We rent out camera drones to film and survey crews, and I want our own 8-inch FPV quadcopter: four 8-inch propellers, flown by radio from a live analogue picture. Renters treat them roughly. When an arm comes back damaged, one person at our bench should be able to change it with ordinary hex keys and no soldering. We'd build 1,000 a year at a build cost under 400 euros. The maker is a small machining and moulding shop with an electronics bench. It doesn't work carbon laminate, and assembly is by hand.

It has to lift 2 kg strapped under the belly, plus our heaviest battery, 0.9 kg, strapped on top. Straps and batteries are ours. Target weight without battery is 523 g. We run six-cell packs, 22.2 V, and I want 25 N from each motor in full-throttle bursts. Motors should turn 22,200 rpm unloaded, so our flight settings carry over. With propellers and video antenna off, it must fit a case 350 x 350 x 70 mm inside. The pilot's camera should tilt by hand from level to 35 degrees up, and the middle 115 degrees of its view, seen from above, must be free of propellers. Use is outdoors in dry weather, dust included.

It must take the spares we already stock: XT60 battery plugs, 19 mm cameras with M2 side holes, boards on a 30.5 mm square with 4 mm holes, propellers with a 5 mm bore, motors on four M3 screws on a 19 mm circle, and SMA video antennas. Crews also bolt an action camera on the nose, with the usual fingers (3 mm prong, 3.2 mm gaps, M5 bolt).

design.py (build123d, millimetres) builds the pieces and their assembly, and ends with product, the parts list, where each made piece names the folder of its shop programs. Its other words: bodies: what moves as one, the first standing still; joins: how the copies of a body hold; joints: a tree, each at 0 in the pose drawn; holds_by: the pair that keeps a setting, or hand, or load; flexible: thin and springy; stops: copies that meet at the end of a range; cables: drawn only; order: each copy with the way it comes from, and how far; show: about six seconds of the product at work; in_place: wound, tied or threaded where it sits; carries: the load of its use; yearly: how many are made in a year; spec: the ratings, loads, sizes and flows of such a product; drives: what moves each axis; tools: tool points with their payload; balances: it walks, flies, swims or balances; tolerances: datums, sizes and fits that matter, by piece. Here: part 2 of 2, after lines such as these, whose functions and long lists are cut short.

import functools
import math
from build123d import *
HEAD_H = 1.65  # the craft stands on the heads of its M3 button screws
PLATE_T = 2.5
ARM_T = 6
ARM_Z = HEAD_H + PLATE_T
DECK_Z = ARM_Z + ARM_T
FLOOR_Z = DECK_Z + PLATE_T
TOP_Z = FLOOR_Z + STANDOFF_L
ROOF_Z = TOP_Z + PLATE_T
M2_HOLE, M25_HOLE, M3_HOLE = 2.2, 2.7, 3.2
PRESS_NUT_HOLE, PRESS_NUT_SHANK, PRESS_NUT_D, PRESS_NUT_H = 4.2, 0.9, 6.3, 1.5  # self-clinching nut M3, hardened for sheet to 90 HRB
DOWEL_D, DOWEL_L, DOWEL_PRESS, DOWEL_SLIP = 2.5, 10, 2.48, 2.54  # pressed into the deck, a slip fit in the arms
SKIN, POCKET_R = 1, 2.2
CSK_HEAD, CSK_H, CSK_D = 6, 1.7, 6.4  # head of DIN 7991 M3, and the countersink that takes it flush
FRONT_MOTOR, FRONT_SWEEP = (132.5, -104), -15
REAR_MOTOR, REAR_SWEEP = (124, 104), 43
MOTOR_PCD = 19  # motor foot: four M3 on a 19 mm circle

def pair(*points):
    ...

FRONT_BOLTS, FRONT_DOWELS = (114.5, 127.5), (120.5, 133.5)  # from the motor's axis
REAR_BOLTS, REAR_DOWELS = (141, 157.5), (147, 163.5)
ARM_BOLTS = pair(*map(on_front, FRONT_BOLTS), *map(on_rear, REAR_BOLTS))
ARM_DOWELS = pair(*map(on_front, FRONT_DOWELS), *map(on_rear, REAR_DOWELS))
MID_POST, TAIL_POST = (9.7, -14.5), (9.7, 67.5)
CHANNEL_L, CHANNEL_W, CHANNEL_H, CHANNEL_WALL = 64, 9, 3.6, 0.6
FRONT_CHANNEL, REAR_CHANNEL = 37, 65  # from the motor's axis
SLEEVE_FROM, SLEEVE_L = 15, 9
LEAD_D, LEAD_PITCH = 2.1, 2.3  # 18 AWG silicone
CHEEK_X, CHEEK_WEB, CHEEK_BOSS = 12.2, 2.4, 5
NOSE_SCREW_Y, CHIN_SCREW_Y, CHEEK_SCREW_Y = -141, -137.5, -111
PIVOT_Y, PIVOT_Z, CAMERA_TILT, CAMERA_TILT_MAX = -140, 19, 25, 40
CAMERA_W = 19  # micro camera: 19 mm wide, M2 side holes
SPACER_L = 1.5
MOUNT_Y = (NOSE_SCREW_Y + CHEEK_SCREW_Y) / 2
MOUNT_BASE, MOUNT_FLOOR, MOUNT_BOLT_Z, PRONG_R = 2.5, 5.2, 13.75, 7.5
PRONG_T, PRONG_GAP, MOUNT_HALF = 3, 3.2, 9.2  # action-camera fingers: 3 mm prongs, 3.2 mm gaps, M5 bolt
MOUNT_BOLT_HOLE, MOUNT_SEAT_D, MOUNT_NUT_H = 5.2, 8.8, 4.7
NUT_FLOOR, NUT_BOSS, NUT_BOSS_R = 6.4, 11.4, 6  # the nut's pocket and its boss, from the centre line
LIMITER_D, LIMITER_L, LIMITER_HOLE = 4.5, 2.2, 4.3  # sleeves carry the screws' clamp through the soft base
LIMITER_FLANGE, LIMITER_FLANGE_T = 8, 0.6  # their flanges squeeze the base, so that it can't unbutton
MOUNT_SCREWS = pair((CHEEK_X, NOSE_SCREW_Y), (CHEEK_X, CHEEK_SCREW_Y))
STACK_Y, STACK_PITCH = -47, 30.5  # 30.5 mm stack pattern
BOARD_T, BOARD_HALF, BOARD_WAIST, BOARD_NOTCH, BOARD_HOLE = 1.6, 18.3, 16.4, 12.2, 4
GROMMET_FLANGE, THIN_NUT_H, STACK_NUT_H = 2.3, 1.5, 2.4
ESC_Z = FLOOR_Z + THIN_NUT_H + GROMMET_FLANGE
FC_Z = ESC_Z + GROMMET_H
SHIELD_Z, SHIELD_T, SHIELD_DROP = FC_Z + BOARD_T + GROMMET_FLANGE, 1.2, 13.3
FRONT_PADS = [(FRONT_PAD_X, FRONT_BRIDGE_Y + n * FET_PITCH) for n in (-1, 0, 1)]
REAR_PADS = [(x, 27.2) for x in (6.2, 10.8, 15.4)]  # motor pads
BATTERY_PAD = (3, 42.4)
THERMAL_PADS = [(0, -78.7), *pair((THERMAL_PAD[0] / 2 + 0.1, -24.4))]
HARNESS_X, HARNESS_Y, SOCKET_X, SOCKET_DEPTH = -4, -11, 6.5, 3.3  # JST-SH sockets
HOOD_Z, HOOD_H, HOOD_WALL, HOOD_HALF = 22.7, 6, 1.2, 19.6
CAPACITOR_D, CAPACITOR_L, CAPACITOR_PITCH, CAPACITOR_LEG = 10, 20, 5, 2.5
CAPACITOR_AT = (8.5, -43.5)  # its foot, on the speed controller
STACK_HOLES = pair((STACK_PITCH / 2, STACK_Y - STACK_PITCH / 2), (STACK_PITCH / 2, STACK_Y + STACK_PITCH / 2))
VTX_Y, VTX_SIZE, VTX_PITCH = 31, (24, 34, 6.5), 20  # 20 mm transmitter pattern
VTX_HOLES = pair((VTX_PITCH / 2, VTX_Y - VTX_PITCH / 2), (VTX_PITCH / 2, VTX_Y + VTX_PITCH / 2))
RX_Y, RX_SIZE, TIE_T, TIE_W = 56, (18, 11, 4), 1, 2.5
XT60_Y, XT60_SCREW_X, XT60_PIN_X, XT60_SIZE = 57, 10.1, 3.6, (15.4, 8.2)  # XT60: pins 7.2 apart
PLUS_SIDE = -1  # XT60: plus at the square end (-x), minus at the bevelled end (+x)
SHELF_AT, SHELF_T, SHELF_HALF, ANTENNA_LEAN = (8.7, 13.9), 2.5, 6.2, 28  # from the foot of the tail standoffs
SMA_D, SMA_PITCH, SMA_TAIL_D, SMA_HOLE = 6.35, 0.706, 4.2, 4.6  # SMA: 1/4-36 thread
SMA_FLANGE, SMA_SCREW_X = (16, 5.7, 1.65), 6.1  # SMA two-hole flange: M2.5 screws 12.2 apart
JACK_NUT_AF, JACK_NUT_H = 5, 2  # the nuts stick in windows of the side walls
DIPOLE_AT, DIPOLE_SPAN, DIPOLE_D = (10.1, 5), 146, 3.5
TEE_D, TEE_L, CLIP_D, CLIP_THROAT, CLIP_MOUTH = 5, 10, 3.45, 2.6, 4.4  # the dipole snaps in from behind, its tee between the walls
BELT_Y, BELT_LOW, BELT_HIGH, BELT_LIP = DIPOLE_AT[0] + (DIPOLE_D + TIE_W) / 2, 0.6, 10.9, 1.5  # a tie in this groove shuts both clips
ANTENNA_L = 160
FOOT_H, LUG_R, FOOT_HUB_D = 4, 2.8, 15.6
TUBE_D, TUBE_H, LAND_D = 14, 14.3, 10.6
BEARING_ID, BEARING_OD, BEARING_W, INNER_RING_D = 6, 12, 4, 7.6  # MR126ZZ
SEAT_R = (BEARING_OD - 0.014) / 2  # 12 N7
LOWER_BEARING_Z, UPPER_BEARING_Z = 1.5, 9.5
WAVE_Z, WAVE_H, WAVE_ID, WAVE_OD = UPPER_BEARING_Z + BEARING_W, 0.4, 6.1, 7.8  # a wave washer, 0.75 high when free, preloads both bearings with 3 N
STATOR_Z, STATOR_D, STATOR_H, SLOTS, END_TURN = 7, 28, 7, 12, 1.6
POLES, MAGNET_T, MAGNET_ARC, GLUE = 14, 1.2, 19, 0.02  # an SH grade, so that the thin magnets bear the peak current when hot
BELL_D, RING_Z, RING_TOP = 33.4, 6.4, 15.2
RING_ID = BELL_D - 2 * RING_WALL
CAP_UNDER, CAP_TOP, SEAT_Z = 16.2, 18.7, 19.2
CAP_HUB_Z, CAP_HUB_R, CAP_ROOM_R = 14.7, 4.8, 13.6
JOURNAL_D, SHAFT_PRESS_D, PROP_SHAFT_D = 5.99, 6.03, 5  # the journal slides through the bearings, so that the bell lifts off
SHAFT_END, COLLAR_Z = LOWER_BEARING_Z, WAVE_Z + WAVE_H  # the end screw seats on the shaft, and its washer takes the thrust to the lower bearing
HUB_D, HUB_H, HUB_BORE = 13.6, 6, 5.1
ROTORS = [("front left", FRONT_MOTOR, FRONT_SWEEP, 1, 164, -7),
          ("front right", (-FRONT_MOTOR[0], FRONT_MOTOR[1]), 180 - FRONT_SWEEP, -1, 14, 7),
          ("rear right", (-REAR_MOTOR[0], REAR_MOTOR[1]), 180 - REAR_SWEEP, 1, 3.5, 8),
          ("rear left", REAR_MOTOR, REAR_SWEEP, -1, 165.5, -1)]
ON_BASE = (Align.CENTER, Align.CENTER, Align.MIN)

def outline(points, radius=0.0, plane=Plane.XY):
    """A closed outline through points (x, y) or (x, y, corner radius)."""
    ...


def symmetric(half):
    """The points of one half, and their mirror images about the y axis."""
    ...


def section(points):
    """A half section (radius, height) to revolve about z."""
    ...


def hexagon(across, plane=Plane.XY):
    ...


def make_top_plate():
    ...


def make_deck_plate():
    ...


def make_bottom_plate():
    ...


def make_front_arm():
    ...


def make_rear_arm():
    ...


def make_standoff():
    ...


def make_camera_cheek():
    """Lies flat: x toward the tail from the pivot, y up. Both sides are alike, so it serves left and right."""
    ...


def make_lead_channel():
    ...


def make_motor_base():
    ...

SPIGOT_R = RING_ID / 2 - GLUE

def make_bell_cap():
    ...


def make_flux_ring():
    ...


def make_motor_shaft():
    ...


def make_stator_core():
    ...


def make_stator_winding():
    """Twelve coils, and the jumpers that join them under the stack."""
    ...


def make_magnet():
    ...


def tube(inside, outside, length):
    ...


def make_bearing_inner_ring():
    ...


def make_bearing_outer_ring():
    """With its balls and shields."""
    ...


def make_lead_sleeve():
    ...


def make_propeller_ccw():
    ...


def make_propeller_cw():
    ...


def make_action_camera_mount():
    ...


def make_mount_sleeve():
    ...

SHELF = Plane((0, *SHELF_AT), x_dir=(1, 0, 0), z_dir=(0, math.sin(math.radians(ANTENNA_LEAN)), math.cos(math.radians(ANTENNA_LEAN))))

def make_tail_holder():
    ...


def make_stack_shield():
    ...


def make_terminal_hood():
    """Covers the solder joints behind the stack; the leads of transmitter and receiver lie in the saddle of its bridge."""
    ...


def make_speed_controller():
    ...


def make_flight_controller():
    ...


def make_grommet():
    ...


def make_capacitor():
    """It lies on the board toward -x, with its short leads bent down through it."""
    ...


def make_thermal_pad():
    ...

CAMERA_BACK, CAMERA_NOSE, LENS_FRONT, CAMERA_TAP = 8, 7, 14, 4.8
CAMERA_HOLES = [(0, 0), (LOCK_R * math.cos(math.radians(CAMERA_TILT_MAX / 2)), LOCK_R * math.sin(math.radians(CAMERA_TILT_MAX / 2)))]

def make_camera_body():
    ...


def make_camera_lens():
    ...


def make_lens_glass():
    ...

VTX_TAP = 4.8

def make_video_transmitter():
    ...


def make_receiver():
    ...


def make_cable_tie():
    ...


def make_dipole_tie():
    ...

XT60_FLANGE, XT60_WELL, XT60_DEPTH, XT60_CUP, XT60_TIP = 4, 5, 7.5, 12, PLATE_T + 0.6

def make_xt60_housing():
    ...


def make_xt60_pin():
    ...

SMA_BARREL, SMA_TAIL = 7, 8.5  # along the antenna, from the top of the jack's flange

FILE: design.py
GRIP_FROM, GRIP_TO, PLUG_TOP, CAP_H, CAP_NECK, CAP_SEAM = 2.5, 10.5, 13, 12, 4.5, 2.5


def make_sma_jack():
    with BuildPart() as jack:
        revolve(section([(0, -SMA_TAIL), (SMA_TAIL_D / 2, -SMA_TAIL), (SMA_TAIL_D / 2, 0), (SMA_D / 2, 0), (SMA_D / 2, SMA_BARREL), (0, SMA_BARREL)]), Axis.Z)
        with BuildSketch():
            RectangleRounded(*SMA_FLANGE[:2], 1.5)
            with Locations(*pair((SMA_SCREW_X, 0))):
                Circle(M25_HOLE / 2, mode=Mode.SUBTRACT)
        extrude(amount=-SMA_FLANGE[2])
    return jack.part


def make_antenna_plug():
    with BuildPart() as plug:
        revolve(section([(SMA_D / 2, GRIP_FROM), (4, GRIP_FROM), (4, GRIP_TO), (2.7, GRIP_TO), (2.7, PLUG_TOP), (0, PLUG_TOP), (0, SMA_BARREL), (SMA_D / 2, SMA_BARREL)]), Axis.Z)
    return plug.part


def make_antenna_grip():
    with BuildPart() as grip:
        revolve(section([(4, GRIP_FROM), (6.6, GRIP_FROM, 1.4), (6.6, GRIP_TO, 1.4), (4, GRIP_TO)]), Axis.Z)
        with PolarLocations(6.9, 12, 15):
            Hole(0.9)
    return grip.part


def make_antenna_stalk():
    top = GRIP_FROM + ANTENNA_L - CAP_H
    with BuildPart() as stalk:
        revolve(section([(0, PLUG_TOP), (2.85, PLUG_TOP), (2.85, PLUG_TOP + 8), (2.2, PLUG_TOP + 9.5), (2.1, PLUG_TOP + 15), (1.75, PLUG_TOP + 16), (1.75, top), (0, top)]), Axis.Z)
    return stalk.part


def make_antenna_cap():
    z = GRIP_FROM + ANTENNA_L - CAP_H
    with BuildPart() as cap:
        revolve(section([(1.75, z - CAP_NECK), (2.7, z - CAP_NECK), (3, z), (8.1, z, 1.6), (8, z + CAP_SEAM - 0.2), (7.8, z + CAP_SEAM), (8, z + CAP_SEAM + 0.2),
                         (7.7, z + CAP_H, 1.6), (0, z + CAP_H), (0, z), (1.75, z)]), Axis.Z)
    return cap.part


def make_dipole():
    half, r = DIPOLE_SPAN / 2, DIPOLE_D / 2
    side = [(half, 0), (half, 1.6, 1.4), (half - 9.5, 1.6, 0.6), (half - 9.5, 0.75), (18.5, 0.75), (18.5, r, 0.6), (TEE_L / 2, r), (TEE_L / 2, TEE_D / 2, 0.4)]
    with BuildPart() as dipole:
        revolve(outline(symmetric(side)), Axis.X)
    return dipole.part


# ================================================================ fasteners
def screw(d, length, head, key, key_depth):
    """head: its half section from the shank to the top of the axis."""
    with BuildPart() as part:
        revolve(section([(0, -length), (0.38 * d, -length), (d / 2, 0.12 * d - length), *head]), Axis.Z)
        extrude(hexagon(key, Plane.XY.offset(head[-1][1])), -key_depth, mode=Mode.SUBTRACT)
    return part.part


def button_screw(d, length):
    r, h, key = {2.5: (2.35, 1.4, 1.5), 3: (2.85, HEAD_H, 2)}[d]
    with BuildPart() as part:
        with BuildSketch(Plane.XZ):
            with BuildLine():
                Polyline((0.42 * r, h), (0, h), (0, -length), (0.38 * d, -length), (d / 2, 0.12 * d - length), (d / 2, 0), (r, 0), (r, 0.15 * h))
                RadiusArc((r, 0.15 * h), (0.42 * r, h), -1.1 * r)
            make_face()
        revolve(axis=Axis.Z)
        extrude(hexagon(key, Plane.XY.offset(h)), -0.6 * h, mode=Mode.SUBTRACT)
    return part.part


def cap_screw(d, length):
    r, key = {2: (1.9, 1.5), 5: (4.25, 4)}[d]
    return screw(d, length, [(d / 2, 0), (r, 0), (r, 0.9 * d), (r - 0.08 * d, d), (0, d)], key, 0.55 * d)


def make_countersunk_screw():
    return screw(3, 8, [(1.5, -CSK_H), (CSK_HEAD / 2, CSK_HEAD / 2 - 1.5 - CSK_H), (CSK_HEAD / 2, 0), (0, 0)], 2, 1.2)


def nut(d, across, height):
    with BuildPart() as part:
        extrude(hexagon(across), height)
        r, c = across / 2, across / 16
        revolve(section([(d / 2, 0), (r, 0), (r * 1.16, c), (r * 1.16, height - c), (r, height), (d / 2, height)]), Axis.Z, mode=Mode.INTERSECT)
    return part.part


PROP_NUT_THREAD = 4.6


def make_prop_nut():
    with BuildPart() as part:
        add(nut(5, 8, PROP_NUT_THREAD))
        revolve(section([(2.5, 0), (5.8, 0), (5.8, 0.7), (3.9, 1.5), (3.9, 6.2, 1.1), (2.5, 6.2)]), Axis.Z)
    return part.part


def make_press_nut():
    shank, head = PRESS_NUT_HOLE / 2, PRESS_NUT_D / 2
    with BuildPart() as part:
        revolve(section([(1.5, -PRESS_NUT_SHANK), (shank, -PRESS_NUT_SHANK), (shank, 0), (head, 0), (head, PRESS_NUT_H), (1.5, PRESS_NUT_H)]), Axis.Z)
    return part.part


def make_dowel():
    with BuildPart() as dowel:
        Cylinder(DOWEL_D / 2, DOWEL_L, align=ON_BASE)
        chamfer(dowel.edges().filter_by(GeomType.CIRCLE), DOWEL_D / 10)
    return dowel.part


# ================================================================ places
def at(points, z):
    return [Pos(x, y, z) for x, y in points]


def from_below(points, z):
    return [place * Rot(180, 0, 0) for place in at(points, z)]


def arm_places(motor, sweep):
    return [Pos(*motor, ARM_Z) * Rot(0, 0, sweep), Pos(-motor[0], motor[1], ARM_Z) * Rot(0, 0, 180 - sweep)]


STATORS = [Pos(*place, DECK_Z) * Rot(0, 0, way) for _, place, way, *_ in ROTORS]
BELLS = [Pos(*place, DECK_Z) * Rot(0, 0, turn) for _, place, *_, turn in ROTORS]
PROPS = [Pos(*place, DECK_Z + SEAT_Z) * Rot(0, 0, turn) for _, place, _, _, turn, _ in ROTORS]
CHANNELS = [FRONT_CHANNEL, FRONT_CHANNEL, REAR_CHANNEL, REAR_CHANNEL]
CAMERA = Pos(0, PIVOT_Y, PIVOT_Z) * Rot(-CAMERA_TILT, 0, 0)
MOUNT = Pos(0, MOUNT_Y, ROOF_Z)
HOLDER = Pos(0, TAIL_POST[1], FLOOR_Z)
ANTENNA = HOLDER * SHELF.location * Pos(0, 0, SMA_FLANGE[2])
XT60 = Pos(0, XT60_Y, TOP_Z)
WASHER_Z = SHAFT_END - 0.5

if __name__ == "__main__":
    front_arm, rear_arm, standoff, cheek, channel = make_front_arm(), make_rear_arm(), make_standoff(), make_camera_cheek(), make_lead_channel()
    base, cap, ring, shaft, magnet = make_motor_base(), make_bell_cap(), make_flux_ring(), make_motor_shaft(), make_magnet()
    core, winding, inner_ring, outer_ring = make_stator_core(), make_stator_winding(), make_bearing_inner_ring(), make_bearing_outer_ring()
    sleeve, shield, grommet, pin, prop_nut, press_nut = make_lead_sleeve(), make_stack_shield(), make_grommet(), make_xt60_pin(), make_prop_nut(), make_press_nut()
    m3 = {length: button_screw(3, length) for length in (6, 8, 10, 12, 20)}
    m2, m25, countersunk, limiter = cap_screw(2, 8), button_screw(2.5, 6), make_countersunk_screw(), make_mount_sleeve()
    dowel, wave_washer, thermal_pad, jack_nut = make_dowel(), tube(WAVE_ID, WAVE_OD, WAVE_H), make_thermal_pad(), nut(2.5, JACK_NUT_AF, JACK_NUT_H)
    washer, spacer, thin_nut, stack_nut = tube(3.2, 7, 0.5), tube(M2_HOLE, 4, SPACER_L), nut(3, 5.5, THIN_NUT_H), nut(3, 5.5, STACK_NUT_H)
    assembly = Compound(children=[
        Pos(0, 0, DECK_Z) * make_deck_plate(),  # Deck plate-1
        Pos(0, 0, HEAD_H) * make_bottom_plate(),  # Bottom plate-1
        Pos(0, 0, TOP_Z) * make_top_plate(),  # Top plate-1
        *[place * front_arm for place in arm_places(FRONT_MOTOR, FRONT_SWEEP)],  # Front arm
        *[place * rear_arm for place in arm_places(REAR_MOTOR, REAR_SWEEP)],  # Rear arm
        *[place * press_nut for place in at(ARM_BOLTS, FLOOR_Z)],  # Press nut
        *[place * dowel for place in at(ARM_DOWELS, FLOOR_Z - DOWEL_L)],  # Arm dowel
        *[place * m3[12] for place in from_below(ARM_BOLTS, HEAD_H)],  # Arm screw
        *[place * standoff for place in at(pair(MID_POST, TAIL_POST), FLOOR_Z)],  # Standoff
        *[place * m3[8] for place in from_below(pair(MID_POST, TAIL_POST), DECK_Z)],  # Plate screw
        *[place * m3[8] for place in from_below(pair((CHEEK_X, CHIN_SCREW_Y), (CHEEK_X, CHEEK_SCREW_Y)), HEAD_H)],  # Plate screw
        *[place * countersunk for place in at(pair(MID_POST, TAIL_POST), ROOF_Z)],  # Top screw
        *[place * base for place in STATORS],  # Motor base
        *[place * Pos(0, 0, STATOR_Z) * core for place in STATORS],  # Stator core
        *[place * Pos(0, 0, STATOR_Z) * winding for place in STATORS],  # Stator winding
        *[place * Pos(0, 0, z) * outer_ring for place in STATORS for z in (LOWER_BEARING_Z, UPPER_BEARING_Z)],  # Bearing outer ring
        *[place * Pos(0, 0, z) * inner_ring for place in BELLS for z in (LOWER_BEARING_Z, UPPER_BEARING_Z)],  # Bearing inner ring
        *[place * Pos(0, 0, WAVE_Z) * wave_washer for place in BELLS],  # Wave washer
        *[place * shaft for place in BELLS],  # Motor shaft
        *[place * cap for place in BELLS],  # Bell cap
        *[place * ring for place in BELLS],  # Flux ring
        *[place * Pos(0, 0, STATOR_Z) * Rot(0, 0, k * 360 / POLES) * magnet for place in BELLS for k in range(POLES)],  # Rotor magnet
        *[place * Pos(0, 0, WASHER_Z) * washer for place in BELLS],  # Shaft washer
        *[place * Pos(0, 0, WASHER_Z) * Rot(180, 0, 0) * m3[6] for place in BELLS],  # Shaft screw with thread lock
        *[place * Rot(0, 0, 45 + 90 * k) * Pos(MOTOR_PCD / 2, 0, -ARM_T) * Rot(180, 0, 0) * m3[10] for place in STATORS for k in range(4)],  # Motor screw with thread lock
        *[place * make_propeller_ccw() for place in PROPS[0::2]],  # Propeller CCW
        *[place * make_propeller_cw() for place in PROPS[1::2]],  # Propeller CW
        *[place * Pos(0, 0, HUB_H) * prop_nut for place in PROPS],  # Propeller lock nut
        *[place * Pos(-SLEEVE_FROM - SLEEVE_L, 0) * sleeve for place in STATORS],  # Lead sleeve
        *[place * Pos(-start - CHANNEL_L, 0) * channel for place, start in zip(STATORS, CHANNELS)],  # Lead channel
        *[place * m3[20] for place in from_below(STACK_HOLES, DECK_Z)],  # Stack screw
        *[place * thin_nut for place in at(STACK_HOLES, FLOOR_Z)],  # Stack thin nut
        *[place * grommet for z in (ESC_Z, FC_Z) for place in at(STACK_HOLES, z - GROMMET_FLANGE)],  # Grommet
        *[place * thermal_pad for place in at(THERMAL_PADS, FLOOR_Z)],  # Thermal pad
        Pos(0, STACK_Y, ESC_Z) * make_speed_controller(),  # Speed controller-1
        Pos(0, STACK_Y, FC_Z) * make_flight_controller(),  # Flight controller-1
        *[Pos(0, STACK_Y, SHIELD_Z) * Rot(0, 0, turn) * shield for turn in (0, 180)],  # Stack shield
        *[place * stack_nut for place in at(STACK_HOLES, SHIELD_Z + SHIELD_T)],  # Stack nut
        Pos(0, MID_POST[1], HOOD_Z) * make_terminal_hood(),  # Terminal hood-1
        Pos(0, STACK_Y, ESC_Z + BOARD_T) * Pos(*CAPACITOR_AT, CAPACITOR_D / 2) * make_capacitor(),  # Capacitor-1
        *[Pos(s * CHEEK_X, PIVOT_Y, ARM_Z) * Plane.YZ.location * cheek for s in (1, -1)],  # Camera cheek
        CAMERA * make_camera_body(),  # Camera body-1
        CAMERA * make_camera_lens(),  # Camera lens-1
        CAMERA * make_lens_glass(),  # Lens glass-1
        *[CAMERA * Pos(s * CAMERA_W / 2, y, z) * Rot(0, s * 90, 0) * spacer for s in (1, -1) for y, z in CAMERA_HOLES],  # Nylon spacer
        *[CAMERA * Pos(s * (CHEEK_X + CHEEK_WEB / 2), y, z) * Rot(0, s * 90, 0) * m2 for s in (1, -1) for y, z in CAMERA_HOLES],  # Camera screw
        MOUNT * make_action_camera_mount(),  # Action camera mount-1
        *[place * limiter for place in at(MOUNT_SCREWS, ROOF_Z)],  # Mount sleeve
        *[place * m3[10] for place in at(MOUNT_SCREWS, ROOF_Z + LIMITER_L + LIMITER_FLANGE_T)],  # Mount screw
        MOUNT * Pos(MOUNT_HALF, 0, MOUNT_BOLT_Z) * Rot(0, 90, 0) * cap_screw(5, 20),  # Mount bolt-1
        MOUNT * Pos(-NUT_FLOOR - MOUNT_NUT_H, 0, MOUNT_BOLT_Z) * Plane.YZ.location * nut(5, 8, MOUNT_NUT_H),  # Mount nut-1
        *[place * spacer for place in at(VTX_HOLES, FLOOR_Z)],  # Nylon spacer
        Pos(0, VTX_Y, FLOOR_Z + SPACER_L) * make_video_transmitter(),  # Video transmitter-1
        *[place * m2 for place in from_below(VTX_HOLES, DECK_Z)],  # Transmitter screw
        Pos(0, RX_Y, FLOOR_Z) * make_receiver(),  # Receiver-1
        Pos(0, RX_Y, (DECK_Z + FLOOR_Z + RX_SIZE[2]) / 2) * make_cable_tie(),  # Cable tie-1
        XT60 * make_xt60_housing(),  # Battery connector-1
        *[XT60 * Pos(s * XT60_PIN_X, 0) * pin for s in (1, -1)],  # Connector pin
        *[place * m25 for place in at(pair((XT60_SCREW_X, XT60_Y)), ROOF_Z)],  # Connector screw
        HOLDER * make_tail_holder(),  # Tail holder-1
        HOLDER * Pos(0, *DIPOLE_AT) * make_dipole(),  # Dipole-1
        HOLDER * Pos(0, BELT_Y, (BELT_LOW + BELT_HIGH) / 2) * make_dipole_tie(),  # Dipole tie-1
        ANTENNA * make_sma_jack(),  # SMA jack-1
        *[ANTENNA * place * m25 for place in at(pair((SMA_SCREW_X, 0)), 0)],  # Jack screw with thread lock
        *[ANTENNA * place * jack_nut for place in at(pair((SMA_SCREW_X, 0)), -SMA_FLANGE[2] - SHELF_T - JACK_NUT_H)],  # Jack nut
        ANTENNA * make_antenna_plug(),  # Antenna plug-1
        ANTENNA * make_antenna_grip(),  # Antenna grip-1
        ANTENNA * make_antenna_stalk(),  # Antenna stalk-1
        ANTENNA * make_antenna_cap(),  # Antenna cap-1
    ])


# ================================================================ wiring
def spot(place, x, y, z):
    return tuple((place * Pos(x, y, z)).position)


def way(place, x, y, z):
    return tuple(Vector(spot(place, x, y, z)) - place.position)


def cable(d, finish, *points, first="frame"):
    """points: (place, direction) from end to end."""
    return {"d": d, "finish": finish, "through": [[first if k == 0 else "frame", list(p), list(v)] for k, (p, v) in enumerate(points)]}


ESC_TOP, FC_TOP = ESC_Z + BOARD_T, FC_Z + BOARD_T
PLUG_Z = FC_TOP + 1.5  # the middle of a JST-SH plug


def motor_lead(k, n):
    """Lead n of motor k, from the winding along the arm to its pad; lead 0 is the one nearest the nose."""
    place, s, front = STATORS[k], (1 if ROTORS[k][1][0] > 0 else -1), k < 2
    y, low, high, pad_z = s * (n - 1) * LEAD_PITCH, CHANNEL_H / 2, PLATE_T + 1.55 + LEAD_D / 2, ESC_TOP + LEAD_D / 2
    inward, end = way(place, -1, 0, 0), CHANNELS[k] + CHANNEL_L
    points = [(spot(place, -10, y * 0.85, STATOR_Z - END_TURN - 0.5 - LEAD_D / 2), way(place, -1, 0, -0.5))]
    points += [(spot(place, -x, y, low), inward) for x in (SLEEVE_FROM + 1.5, SLEEVE_FROM + SLEEVE_L, CHANNELS[k], end - 1)]
    if front:
        pad_x, pad_y = FRONT_PADS[n]
        points += [(spot(place, -end - 11, y * 1.5, high + 0.8), way(place, -1, 0.15 * s * (n - 1), 0.35)),
                   ((s * pad_x, STACK_Y + pad_y, pad_z), (-s, 0.1 * n, 0))]
    else:
        pad_x, pad_y = REAR_PADS[2 - n]
        past = (16.2, 13.6, 5.9)[n]  # two pass outside the middle standoff, and one inside
        points += [(spot(place, -end - 11, y, high + 0.5), way(place, -1, 0.15 * s * (n - 2), 0.2)),
                   ((s * past, MID_POST[1] + 0.5, pad_z + 0.1), (-s * 0.2, -1, 0.02)),
                   ((s * pad_x, STACK_Y + pad_y, pad_z), (s * (pad_x - past) / 4, -1, 0))]
    return cable(LEAD_D, "black rubber", *points)


def battery_lead(s, finish):
    """Its bow lets the connector drop out of the top plate, which then lifts off free."""
    d, x = 4.2, s * XT60_PIN_X
    return cable(d, finish, ((x, XT60_Y - 2.1, TOP_Z - XT60_CUP + d / 2), (0, -1, 0)), ((x * 0.7, VTX_Y - 6, TOP_Z - 3.5), (0, -1, 0)),
                 ((s * BATTERY_PAD[0], STACK_Y + BATTERY_PAD[1], ESC_TOP + d / 2), (0, -1, -0.1)))


def harness_wire(x, finish):
    """From the speed controller's socket, round the flight controller's front edge, to the socket there."""
    front = STACK_Y - BOARD_HALF
    return cable(0.8, finish, ((x, STACK_Y + HARNESS_Y - SOCKET_DEPTH, ESC_TOP + 1.5), (0, -1, 0)), ((x + HARNESS_X / 4, front, ESC_TOP + 1.5), (-0.4, -1, 0)),
                 ((x + HARNESS_X * 0.7, front - 3.3, FC_Z), (-0.4, 0, 1)), ((x + HARNESS_X, front, PLUG_Z), (0, 1, 0)))


def through_hood(s):
    """From a socket at the flight controller's rear edge, through the hood's saddle, to the rear deck."""
    return [((s * SOCKET_X, STACK_Y + BOARD_HALF, PLUG_Z), (0, 1, 0)), ((s * 3.4, MID_POST[1], HOOD_Z + HOOD_H - 1), (0, 1, 0)), ((s * 7, 0, TOP_Z - 7), (0, 1, -0.3))]


# Rails and what hangs on them
# Battery, 22.2 V (25.2 full): XT60 -> two 12 AWG leads -> speed controller, which carries the 1000 uF capacitor and two 33 V clamps.
#   It gives 23 A in a hover with the payload, 59 A at the rated torque (4 x 20 A at 74% duty), and 130 A at full throttle (160 A from a fresh pack).
#   The XT60 bears 60 A lasting and 180 A for seconds; each motor's processor reads the shunts, and cuts back to 60 A after 5 s.
# Motors 1 to 4, 20 A lasting, 33 to 40 A at full throttle and 42 A as they speed up: one bridge each, of 40 V, 1.2 mOhm switches -> three 18 AWG leads.
#   At the rated torque the speed controller loses 9 W, which three thermal pads lead into the deck, and the arms give to the propellers' wash.
# Battery, 1 A, with the four DShot lines, current and telemetry: speed controller -> eight-way harness -> flight controller.
# 5 V, 1.5 A, flight controller: camera (three wires), receiver (four wires), and the 3.3 V for processor, gyroscope and barometer.
# 9 V, 1.5 A, flight controller: video transmitter (five wires, the video with a ground of its own). Coaxial leads join the transmitter and the receiver to their antennas.
# The flight controller's JST-SH sockets have 8, 3, 4 and 5 ways, so that each lead fits its own only.
# There are no brakes, encoders or stop button: the pilot's radio disarms the motors, and so does a lost link.
# There is no fuse either: the flight controller watches the pack's voltage and current, and unplugging the pack isolates it.
CABLES = [motor_lead(k, n) for k in range(4) for n in range(3)] + [
    battery_lead(PLUS_SIDE, "#4a1410 rubber"),
    battery_lead(-PLUS_SIDE, "black rubber"),
    *[harness_wire(n - 3.5, "red rubber" if n == 1 else "white rubber" if n else "black rubber") for n in range(8)],
    cable(1.6, "black rubber", (spot(CAMERA, 0, CAMERA_BACK, 4), way(CAMERA, 0, 1, 0)), ((2, -116, 16), (0.1, 1, 0.2)),
          ((5, STACK_Y + CAPACITOR_AT[1], ESC_TOP + CAPACITOR_D + 2), (0.05, 1, 0)), ((SOCKET_X, STACK_Y - BOARD_HALF, PLUG_Z), (0, 1, 0)), first="camera"),
    cable(1.6, "red rubber", *through_hood(1), ((6.5, VTX_Y - VTX_SIZE[1] / 2 - 2, FLOOR_Z + SPACER_L + 3.5), (0, 1, -0.7))),
    cable(1.6, "black rubber", *through_hood(-1), ((-8, VTX_Y, TOP_Z - 10.5), (0, 1, 0)), ((-7.5, RX_Y - 3, FLOOR_Z + RX_SIZE[2]), (0, 0.4, -1))),
    cable(1.3, "black rubber", ((0, VTX_Y + VTX_SIZE[1] / 2 + 2, FLOOR_Z + SPACER_L + VTX_SIZE[2] - 1.4), (0, 1, 0)), ((0, RX_Y + 2, FLOOR_Z + 6.2), (0, 1, -0.1)),
          ((0, TAIL_POST[1] - 1, FLOOR_Z + 3.6), (0, 1, -0.1)), (spot(ANTENNA, 0, 0, -SMA_TAIL), way(ANTENNA, 0, 0, 1))),
    cable(1.1, "black rubber", ((3, RX_Y + RX_SIZE[1] / 2, FLOOR_Z + 2), (0, 1, 0)), ((3, TAIL_POST[1], FLOOR_Z + 2), (0, 1, 0.1)),
          (spot(HOLDER, 1, DIPOLE_AT[0] - TEE_D / 2, DIPOLE_AT[1]), (-0.3, 1, 0.3))),
]


# ================================================================ product
def copies(name, first, last=None):
    return [f"{name}-{k}" for k in range(first, (last or first) + 1)]


def thread(male, d, pitch, start, end):
    return {"male": male, "d": d, "pitch": pitch, "from": list(start), "to": list(end)}


def made(name, material, finish):
    return {name: {"folder": name.lower().replace(" ", "_"), "material": material, "finish": finish}}


def rotor_copies(k):
    return ([f"{name}-{k}" for name in ("Bell cap", "Motor shaft", "Flux ring", "Wave washer", "Shaft washer", "Shaft screw with thread lock", "Propeller lock nut")]
            + copies("Rotor magnet", POLES * (k - 1) + 1, POLES * k) + copies("Bearing inner ring", 2 * k - 1, 2 * k)
            + [f"Propeller {'CCW' if k % 2 else 'CW'}-{(k + 1) // 2}"])


def motor_joins(k):
    return ([[f"Motor shaft-{k}", f"Bell cap-{k}", "press"], [f"Flux ring-{k}", f"Bell cap-{k}", "glue"], [f"Stator core-{k}", f"Motor base-{k}", "glue"]]
            + [[magnet, f"Flux ring-{k}", "glue"] for magnet in copies("Rotor magnet", POLES * (k - 1) + 1, POLES * k)]
            # with retaining compound as well, as the warm aluminium seat lets go a little
            + [[f"Bearing outer ring-{n}", f"Motor base-{k}", "press"] for n in (2 * k - 1, 2 * k)])


UP, DOWN, LEFT, RIGHT, BEHIND = (0, 0, 1), (0, 0, -1), (1, 0, 0), (-1, 0, 0), (0, 1, 0)
OFF_SHELF = way(ANTENNA, 0, 0, 1)


def put(names, side=UP, travel=30):
    return {"put": names, "from": list(side), "travel": travel}


def motor_steps(k):
    """Once its glue has set, each bell is balanced to G6.3 with epoxy putty under the cap; the putty is left out"""
    return [{"group": f"bell {k}", "steps": [{"put": [f"Bell cap-{k}"]}, put([f"Motor shaft-{k}"], DOWN), put([f"Flux ring-{k}"], DOWN),
                                             put(copies("Rotor magnet", POLES * (k - 1) + 1, POLES * k), DOWN)]},
            {"group": f"motor {k}", "steps": [{"put": [f"Motor base-{k}"]},
                                              put([f"Bearing outer ring-{2 * k - 1}", f"Bearing inner ring-{2 * k - 1}"], DOWN),
                                              put([f"Bearing outer ring-{2 * k}", f"Bearing inner ring-{2 * k}"]),
                                              put([f"Stator core-{k}", f"Stator winding-{k}"]), put([f"Wave washer-{k}"]), put([f"@bell {k}"]),
                                              put([f"Shaft washer-{k}"], DOWN), put([f"Shaft screw with thread lock-{k}"], DOWN)]}]


def fit(radius, height, size, **more):
    """A round face of a motor's piece, and how closely it is held."""
    return {"at": [0, 0, height], "d": 2 * radius, "size": size, **more}


FRAME, BLACK_ALLOY, BLACK_STEEL = "aluminium 7075-T6", "#26272a anodised aluminium", "blackened steel"
STATOR = "wound motor stator 2807, 12 slots, 1000 rpm/V, 22.2 V 42 A, with leads"
BEARING = "ball bearing MR126ZZ 6 x 12 x 4, class P5"
FPV_CAMERA = "FPV camera 19 mm, 1200 TVL, 165 deg, 5 V 0.6 W"
VIDEO_ANTENNA = "video antenna 5.8 GHz RHCP, 160 mm, SMA"
CONNECTOR = "XT60 panel connector, male, 60 A"

product = {
    "name": "8-inch FPV quadcopter drone",
    "yearly": 1000,
    "pieces": {
        **made("Top plate", FRAME, "#58585a anodised aluminium"),
        **made("Deck plate", FRAME, "#303032 anodised aluminium"),
        **made("Bottom plate", FRAME, "#303032 anodised aluminium"),
        **made("Front arm", FRAME, "#202022 anodised aluminium"),
        **made("Rear arm", FRAME, "#202022 anodised aluminium"),
        **made("Standoff", "aluminium 6061-T6", BLACK_ALLOY),
        **made("Camera cheek", "aluminium 7075-T6", BLACK_ALLOY),
        **made("Lead channel", "PC", "#a9a6a0 plastic"),
        **made("Motor base", "aluminium 7075-T6", "#4a4e56 anodised aluminium"),
        **made("Bell cap", "aluminium 7075-T6", "#3c404a anodised aluminium"),
        **made("Flux ring", "mild steel S235", "#242528 paint"),
        **made("Motor shaft", "stainless steel 420", "stainless steel"),
        **made("Propeller CCW", "PA6-GF30", "#242426 plastic"),
        **made("Propeller CW", "PA6-GF30", "#242426 plastic"),
        **made("Action camera mount", "TPU", "black plastic"),
        **made("Mount sleeve", "aluminium 6061-T6", BLACK_ALLOY),
        **made("Tail holder", "TPU", "black plastic"),
        **made("Stack shield", "PC", "#e8603c plastic"),
        **made("Terminal hood", "TPU", "white plastic"),
        **made("Speed controller", "FR4", "black plastic"),
        **made("Flight controller", "FR4", "black plastic"),
        "Stator core": {"bought": STATOR, "material": "electrical steel M270-35A", "finish": "#1f3b33 paint", "grams": 13},
        "Stator winding": {"bought": STATOR, "material": "copper", "finish": "copper", "grams": 12},

        "Rotor magnet": {"bought": "arc magnet N48SH 7 x 4.9 x 1.2", "finish": "nickel", "grams": 0.3},
        "Bearing outer ring": {"bought": BEARING, "material": "bearing steel 100Cr6", "finish": "steel", "grams": 1.2},
        "Bearing inner ring": {"bought": BEARING, "material": "bearing steel 100Cr6", "finish": "steel", "grams": 0.5},
        "Wave washer": {"bought": "bearing preload wave washer 6.1 x 7.8 x 0.08, free height 0.75", "material": "stainless spring steel 301", "finish": "steel", "grams": 0.01},
        "Shaft washer": {"bought": "ISO7089 M3"},
        "Shaft screw with thread lock": {"bought": "ISO7380 M3x6"},
        "Motor screw with thread lock": {"bought": "ISO7380 M3x10", "finish": BLACK_STEEL},
        "Propeller lock nut": {"bought": "DIN 6926 M5 flanged nylon-insert lock nut", "material": "steel", "finish": BLACK_STEEL, "grams": 1.6,
                               "threads": [thread(False, 5, 0.8, (0, 0, 0), (0, 0, PROP_NUT_THREAD))]},
        "Lead sleeve": {"bought": "heat-shrink sleeve 6 x 9, adhesive lined", "material": "rubber", "finish": "black rubber", "grams": 0.1},
        "Press nut": {"bought": "CLINCH M3", "finish": BLACK_STEEL},
        "Arm dowel": {"bought": f"ISO2338 {DOWEL_D}x{DOWEL_L}"},
        # every frame screw that goes into metal is fitted with medium thread lock
        "Arm screw": {"bought": "ISO7380 M3x12", "finish": BLACK_STEEL},
        "Plate screw": {"bought": "ISO7380 M3x8", "finish": BLACK_STEEL},
        "Top screw": {"bought": "DIN 7991 M3x8 countersunk socket screw", "material": "stainless steel 304", "finish": "stainless steel", "grams": 0.5,
                      "threads": [thread(True, 3, 0.5, (0, 0, -CSK_H), (0, 0, -8))]},
        "Stack screw": {"bought": "ISO7380 M3x20"},
        "Stack thin nut": {"bought": "ISO4035 M3", "finish": BLACK_STEEL},
        # the grommets take no preload, so these nuts are nylon, whose tight thread keeps them on
        "Stack nut": {"bought": "nylon hex nut M3", "material": "PA6", "finish": "black plastic", "grams": 0.05,
                      "threads": [thread(False, 3, 0.5, (0, 0, 0), (0, 0, STACK_NUT_H))]},
        "Grommet": {"bought": "silicone stack grommet M3 for a 4 mm hole", "material": "silicone", "finish": "#c8452c rubber", "grams": 0.1},
        "Thermal pad": {"bought": "thermal pad 16 x 8 x 3.5, 6 W/mK, soft, insulating, self-adhesive", "material": "silicone", "finish": "dark grey rubber", "grams": 1.3},
        "Capacitor": {"bought": "electrolytic capacitor 1000 uF 35 V, low ESR, 10 x 20", "finish": "black plastic", "grams": 2.6},
        "Camera body": {"bought": FPV_CAMERA, "material": "aluminium 6061-T6", "finish": "black paint", "grams": 5,
                        "threads": [thread(False, 2, 0.4, (s * CAMERA_W / 2, y, z), (s * (CAMERA_W / 2 - CAMERA_TAP), y, z)) for s in (1, -1) for y, z in CAMERA_HOLES]},
        "Camera lens": {"bought": FPV_CAMERA, "finish": "#2a2b2e plastic", "grams": 2.8},
        "Lens glass": {"bought": FPV_CAMERA, "material": "glass", "finish": "#1c2436 plastic", "grams": 0.2},
        "Nylon spacer": {"bought": "nylon spacer 2.2 x 4 x 1.5", "material": "PA6", "finish": "black plastic", "grams": 0.02},
        "Camera screw": {"bought": "ISO4762 M2x8", "finish": BLACK_STEEL},
        "Mount screw": {"bought": "ISO7380 M3x10", "finish": "dark grey steel"},
        "Mount bolt": {"bought": "ISO4762 M5x20", "finish": BLACK_STEEL},
        "Mount nut": {"bought": "ISO4032 M5"},
        "Video transmitter": {"bought": "video transmitter 5.8 GHz 1.6 W in its heat sink, 9 V 7 W", "material": "aluminium 6061-T6", "finish": "#d0303a paint", "grams": 12,
                              "threads": [thread(False, 2, 0.4, (x, y - VTX_Y, 0), (x, y - VTX_Y, VTX_TAP)) for x, y in VTX_HOLES]},
        "Transmitter screw": {"bought": "ISO4762 M2x8", "finish": BLACK_STEEL},
        "Receiver": {"bought": "radio receiver 915 MHz, sleeved, 5 V 0.5 W", "finish": "black plastic", "grams": 1.5},
        "Cable tie": {"bought": "cable tie 2.5 x 100", "material": "PA6", "finish": "white plastic", "grams": 0.2, "flexible": True},
        # the connector's two threads are moulded-in brass nuts
        "Battery connector": {"bought": CONNECTOR, "material": "PA6", "finish": "black plastic", "grams": 2,
                              "threads": [thread(False, 2.5, 0.45, (s * XT60_SCREW_X, 0, 0), (s * XT60_SCREW_X, 0, -XT60_FLANGE)) for s in (1, -1)]},
        "Connector pin": {"bought": CONNECTOR, "material": "brass C360", "finish": "gold", "grams": 1.2},
        "Connector screw": {"bought": "ISO7380 M2.5x6", "finish": "dark grey steel"},
        "Dipole": {"bought": "T dipole antenna 915 MHz with coaxial lead", "finish": "black rubber", "grams": 3},
        "Dipole tie": {"bought": "cable tie 2.5 x 100, black", "material": "PA6", "finish": "black plastic", "grams": 0.2, "flexible": True},
        "SMA jack": {"bought": "SMA two-hole flange jack with coaxial lead to MMCX", "material": "brass C360", "finish": "gold", "grams": 3.4,
                     "threads": [thread(True, SMA_D, SMA_PITCH, (0, 0, 0), (0, 0, SMA_BARREL))]},
        "Jack screw with thread lock": {"bought": "ISO7380 M2.5x6", "finish": "stainless steel"},
        "Jack nut": {"bought": "ISO4032 M2.5"},
        "Antenna plug": {"bought": VIDEO_ANTENNA, "material": "brass C360", "finish": "gold", "grams": 2.5,
                         "threads": [thread(False, SMA_D, SMA_PITCH, (0, 0, GRIP_FROM), (0, 0, SMA_BARREL))]},
        "Antenna grip": {"bought": VIDEO_ANTENNA, "finish": "black plastic", "grams": 0.6},
        "Antenna stalk": {"bought": VIDEO_ANTENNA, "finish": "black rubber", "grams": 6},
        "Antenna cap": {"bought": VIDEO_ANTENNA, "material": "PC", "finish": "#e02828 plastic", "grams": 2.2},
    },
    "bodies": {
        "frame": ["Deck plate-1"],
        **{f"{name} rotor": rotor_copies(k) for k, (name, *_) in enumerate(ROTORS, 1)},
        "camera": ["Camera body-1", "Camera lens-1", "Lens glass-1", *copies("Nylon spacer", 1, 4), *copies("Camera screw", 1, 4)],
    },
    "joins": [
        *[join for k in range(1, 5) for join in motor_joins(k)],
        *[[press_nut, "Deck plate-1", "press"] for press_nut in copies("Press nut", 1, 8)],
        *[[dowel, "Deck plate-1", "press"] for dowel in copies("Arm dowel", 1, 8)],
        *[[pad, "Deck plate-1", "glue"] for pad in copies("Thermal pad", 1, 3)],
        *[[part, "Action camera mount-1", "press"] for part in ("Mount nut-1", *copies("Mount sleeve", 1, 4))],
        # the channels stick to the arms with double-sided tape
        *[[f"Lead channel-{k}", on, "glue"] for k, on in enumerate(("Front arm-1", "Front arm-2", "Rear arm-2", "Rear arm-1"), 1)],
        ["Terminal hood-1", "Standoff-1", "press"], ["Terminal hood-1", "Standoff-2", "press"],
        ["Capacitor-1", "Speed controller-1", "solder"],  # its can is bedded on the board in silicone
        ["Dipole-1", "Tail holder-1", "snap"], ["Dipole tie-1", "Tail holder-1", "tie"],
        ["Cable tie-1", "Receiver-1", "tie"], ["Cable tie-1", "Deck plate-1", "tie"],
    ],
    "joints": [
        *[{"name": f"{name} rotor", "type": "hinge", "on": "frame", "moves": f"{name} rotor", "at": [*place, DECK_Z + UPPER_BEARING_Z], "axis": [0, 0, 1]}
          for name, place, *_ in ROTORS],
        {"name": "camera tilt", "type": "hinge", "on": "frame", "moves": "camera", "at": [0, PIVOT_Y, PIVOT_Z], "axis": [-1, 0, 0],
         "range": [-CAMERA_TILT, CAMERA_TILT_MAX - CAMERA_TILT], "holds_by": ["Camera screw-1", "Camera cheek-1"]},
    ],
    "stops": [{"joint": "camera tilt", "at": end, "between": ["Camera screw-2", "Camera cheek-1"]} for end in (-CAMERA_TILT, CAMERA_TILT_MAX - CAMERA_TILT)],
    # 9.55 mN m/A at 20 A and 42 A; 22,200 rpm unloaded; with the propeller 17,900 rpm, 25 N and 0.31 N m at full throttle
    "drives": [{"joint": f"{name} rotor", "by": [f"Stator core-{k}", f"Flux ring-{k}"], "rated": 0.19, "peak": 0.4, "speed": 133200}
               for k, (name, *_) in enumerate(ROTORS, 1)],
    "tools": [{"on": "Bottom plate-1", "at": [0, -8, HEAD_H], "payload_kg": 2}],
    "carries": [{"on": ["Bottom plate-1"], "newtons": 20}, {"on": ["Top plate-1"], "newtons": 9}],  # the payload, and the heaviest battery: 6S2P, 0.9 kg
    "balances": True,
    "cables": CABLES,
    "order": [
        *[step for k in range(1, 5) for step in motor_steps(k)],
        # the capacitor and the battery connector's leads are soldered on the bench
        {"group": "speed controller", "steps": [{"put": ["Speed controller-1"]}, put(["Capacitor-1"]), put(copies("Grommet", 1, 4))]},
        {"group": "flight controller", "steps": [{"put": ["Flight controller-1"]}, put(copies("Grommet", 5, 8))]},
        {"group": "camera cage", "steps": [{"put": ["Camera body-1", "Camera lens-1", "Lens glass-1"]},
                                           put(copies("Nylon spacer", 1, 2), LEFT), put(["Camera cheek-1"], LEFT), put(copies("Camera screw", 1, 2), LEFT),
                                           put(copies("Nylon spacer", 3, 4), RIGHT), put(["Camera cheek-2"], RIGHT), put(copies("Camera screw", 3, 4), RIGHT)]},
        {"group": "tail", "steps": [{"put": ["Tail holder-1"]}, put(["Jack nut-1"], LEFT), put(["Jack nut-2"], RIGHT), put(["SMA jack-1"], OFF_SHELF),
                                    put(copies("Jack screw with thread lock", 1, 2), OFF_SHELF), put(["Dipole-1"], BEHIND), {"put": ["Dipole tie-1"], "in_place": "tied"}]},
        {"group": "mount", "steps": [{"put": ["Action camera mount-1"]}, put(copies("Mount sleeve", 1, 4)), put(["Mount nut-1"], RIGHT)]},
        {"put": ["Deck plate-1"]},
        put(copies("Press nut", 1, 8)),
        put(copies("Arm dowel", 1, 8), DOWN),
        put(copies("Stack screw", 1, 4), DOWN),
        put(copies("Stack thin nut", 1, 4)),
        *[step for k in range(1, 5) for step in (put([f"Standoff-{k}"]), put([f"Plate screw-{k}"], DOWN))],
        # with the deck upside down, arms and bottom plate drop onto the dowels, and all eight screws go in from that side
        *[put([name], DOWN) for name in (*copies("Front arm", 1, 2), *copies("Rear arm", 1, 2), "Bottom plate-1")],
        put(copies("Arm screw", 1, 8), DOWN),
        put(copies("Nylon spacer", 5, 8)),
        put(["Video transmitter-1"]),
        put(copies("Transmitter screw", 1, 4), DOWN),
        put(["Receiver-1"]),
        {"put": ["Cable tie-1"], "in_place": "tied"},
        *[put([f"@motor {k}"]) for k in range(1, 5)],
        put(copies("Motor screw with thread lock", 1, 16), DOWN),
        put(copies("Lead sleeve", 1, 4) + copies("Lead channel", 1, 4)),  # the sleeves come shrunk on the motors' leads
        *[put([pad]) for pad in copies("Thermal pad", 1, 3)],
        put(["@speed controller"]),
        put(["@flight controller"]),
        put(copies("Stack shield", 1, 2)),
        put(copies("Stack nut", 1, 4)),
        put(["Terminal hood-1"]),
        put(["@camera cage"], UP, 40),
        put(copies("Plate screw", 5, 8), DOWN),
        put(["@tail"]),
        put(["Top plate-1"]),
        put(copies("Top screw", 1, 4)),
        # the connector waits on its leads under the top plate, and is lifted into the cut-out from the open side
        {"put": ["Battery connector-1", *copies("Connector pin", 1, 2)], "path": [[0, 0, -XT60_TIP - 0.3], [30, 0, 0]]},
        put(copies("Connector screw", 1, 2)),
        put(["@mount"]),
        put(copies("Mount screw", 1, 4)),
        put(["Mount bolt-1"], LEFT),
        put(["Antenna plug-1", "Antenna grip-1", "Antenna stalk-1", "Antenna cap-1"], OFF_SHELF),
        put(copies("Propeller CCW", 1, 2) + copies("Propeller CW", 1, 2)),
        put(copies("Propeller lock nut", 1, 4)),
    ],
    "show": [
        {"move": {"camera tilt": -CAMERA_TILT}, "seconds": 0.7},
        {"move": {"camera tilt": CAMERA_TILT_MAX - CAMERA_TILT}, "seconds": 0.8},
        {"move": {"camera tilt": 0, **{f"{name} rotor": hand * 360 for name, _, _, hand, *_ in ROTORS}}, "seconds": 1.5, "steady": True},
        {"move": {f"{name} rotor": hand * 2520 for name, _, _, hand, *_ in ROTORS}, "seconds": 3, "steady": True},
    ],
    # at these limits the air gap stays 0.14 open, the cap 0.015 tight on its shaft, and the wave washer's room is 0.34 to 0.54
    "tolerances": {
        "Motor base": {"general": "ISO 2768-fH", "datums": [[FOOT_HUB_D / 2 - 0.5, 0, 0], [0, 0, LOWER_BEARING_Z + 2]],
                       "features": [*[fit(SEAT_R, z + BEARING_W / 2, "JS7", position=0.02, ra=0.8) for z in (LOWER_BEARING_Z, UPPER_BEARING_Z)],
                                    fit(TUBE_D / 2, STATOR_Z + STATOR_H / 2, "h7", position=0.02),
                                    *[{"at": [LAND_D / 2 + 0.3, 0, z], "place": 0.02} for z in (LOWER_BEARING_Z + BEARING_W, UPPER_BEARING_Z)]]},
        "Motor shaft": {"general": "ISO 2768-fH", "datums": [[JOURNAL_D / 2 - 0.8, 0, SHAFT_END], [JOURNAL_D / 2, 0, UPPER_BEARING_Z]],
                        "features": [fit(JOURNAL_D / 2, UPPER_BEARING_Z, "js5", ra=0.4), fit(SHAFT_PRESS_D / 2, CAP_UNDER, "js5", position=0.01),
                                     {"at": [INNER_RING_D / 2 - 0.3, 0, COLLAR_Z], "place": 0.02}]},
        "Bell cap": {"general": "ISO 2768-fH", "datums": [[CAP_HUB_R - 0.5, 0, CAP_HUB_Z], [0, 0, CAP_UNDER]],
                     "features": [fit(BEARING_ID / 2, CAP_UNDER, "H7", ra=0.8), fit(SPIGOT_R, RING_TOP - 0.5, "js7", position=0.02)]},
        "Flux ring": {"general": "ISO 2768-fH", "datums": [[BELL_D / 2 - 0.3, 0, RING_TOP], [0, 0, STATOR_Z + 1]],
                      "features": [fit(RING_ID / 2, STATOR_Z + STATOR_H / 2, "H7")]},
        **{name: {"general": "ISO 2768-fH", "features": [{"at": [x, y, SKIN], "d": d, "size": "H7", "position": 0.03} for x, y in holes]}
           for name, d, holes in (("Deck plate", DOWEL_PRESS, ARM_DOWELS), ("Front arm", DOWEL_SLIP, [(-back, 0) for back in FRONT_DOWELS]),
                                  ("Rear arm", DOWEL_SLIP, [(-back, 0) for back in REAR_DOWELS]))},
    },
    "spec": {"grams": 523, "volts": 22.2, "use": "outdoor", "rpm": 22200,
             "loads": [{"on": f"Motor base-{k}", "newtons": 25, "way": list(UP)} for k in (1, 4)]},  # full thrust, on a front and a rear arm
}
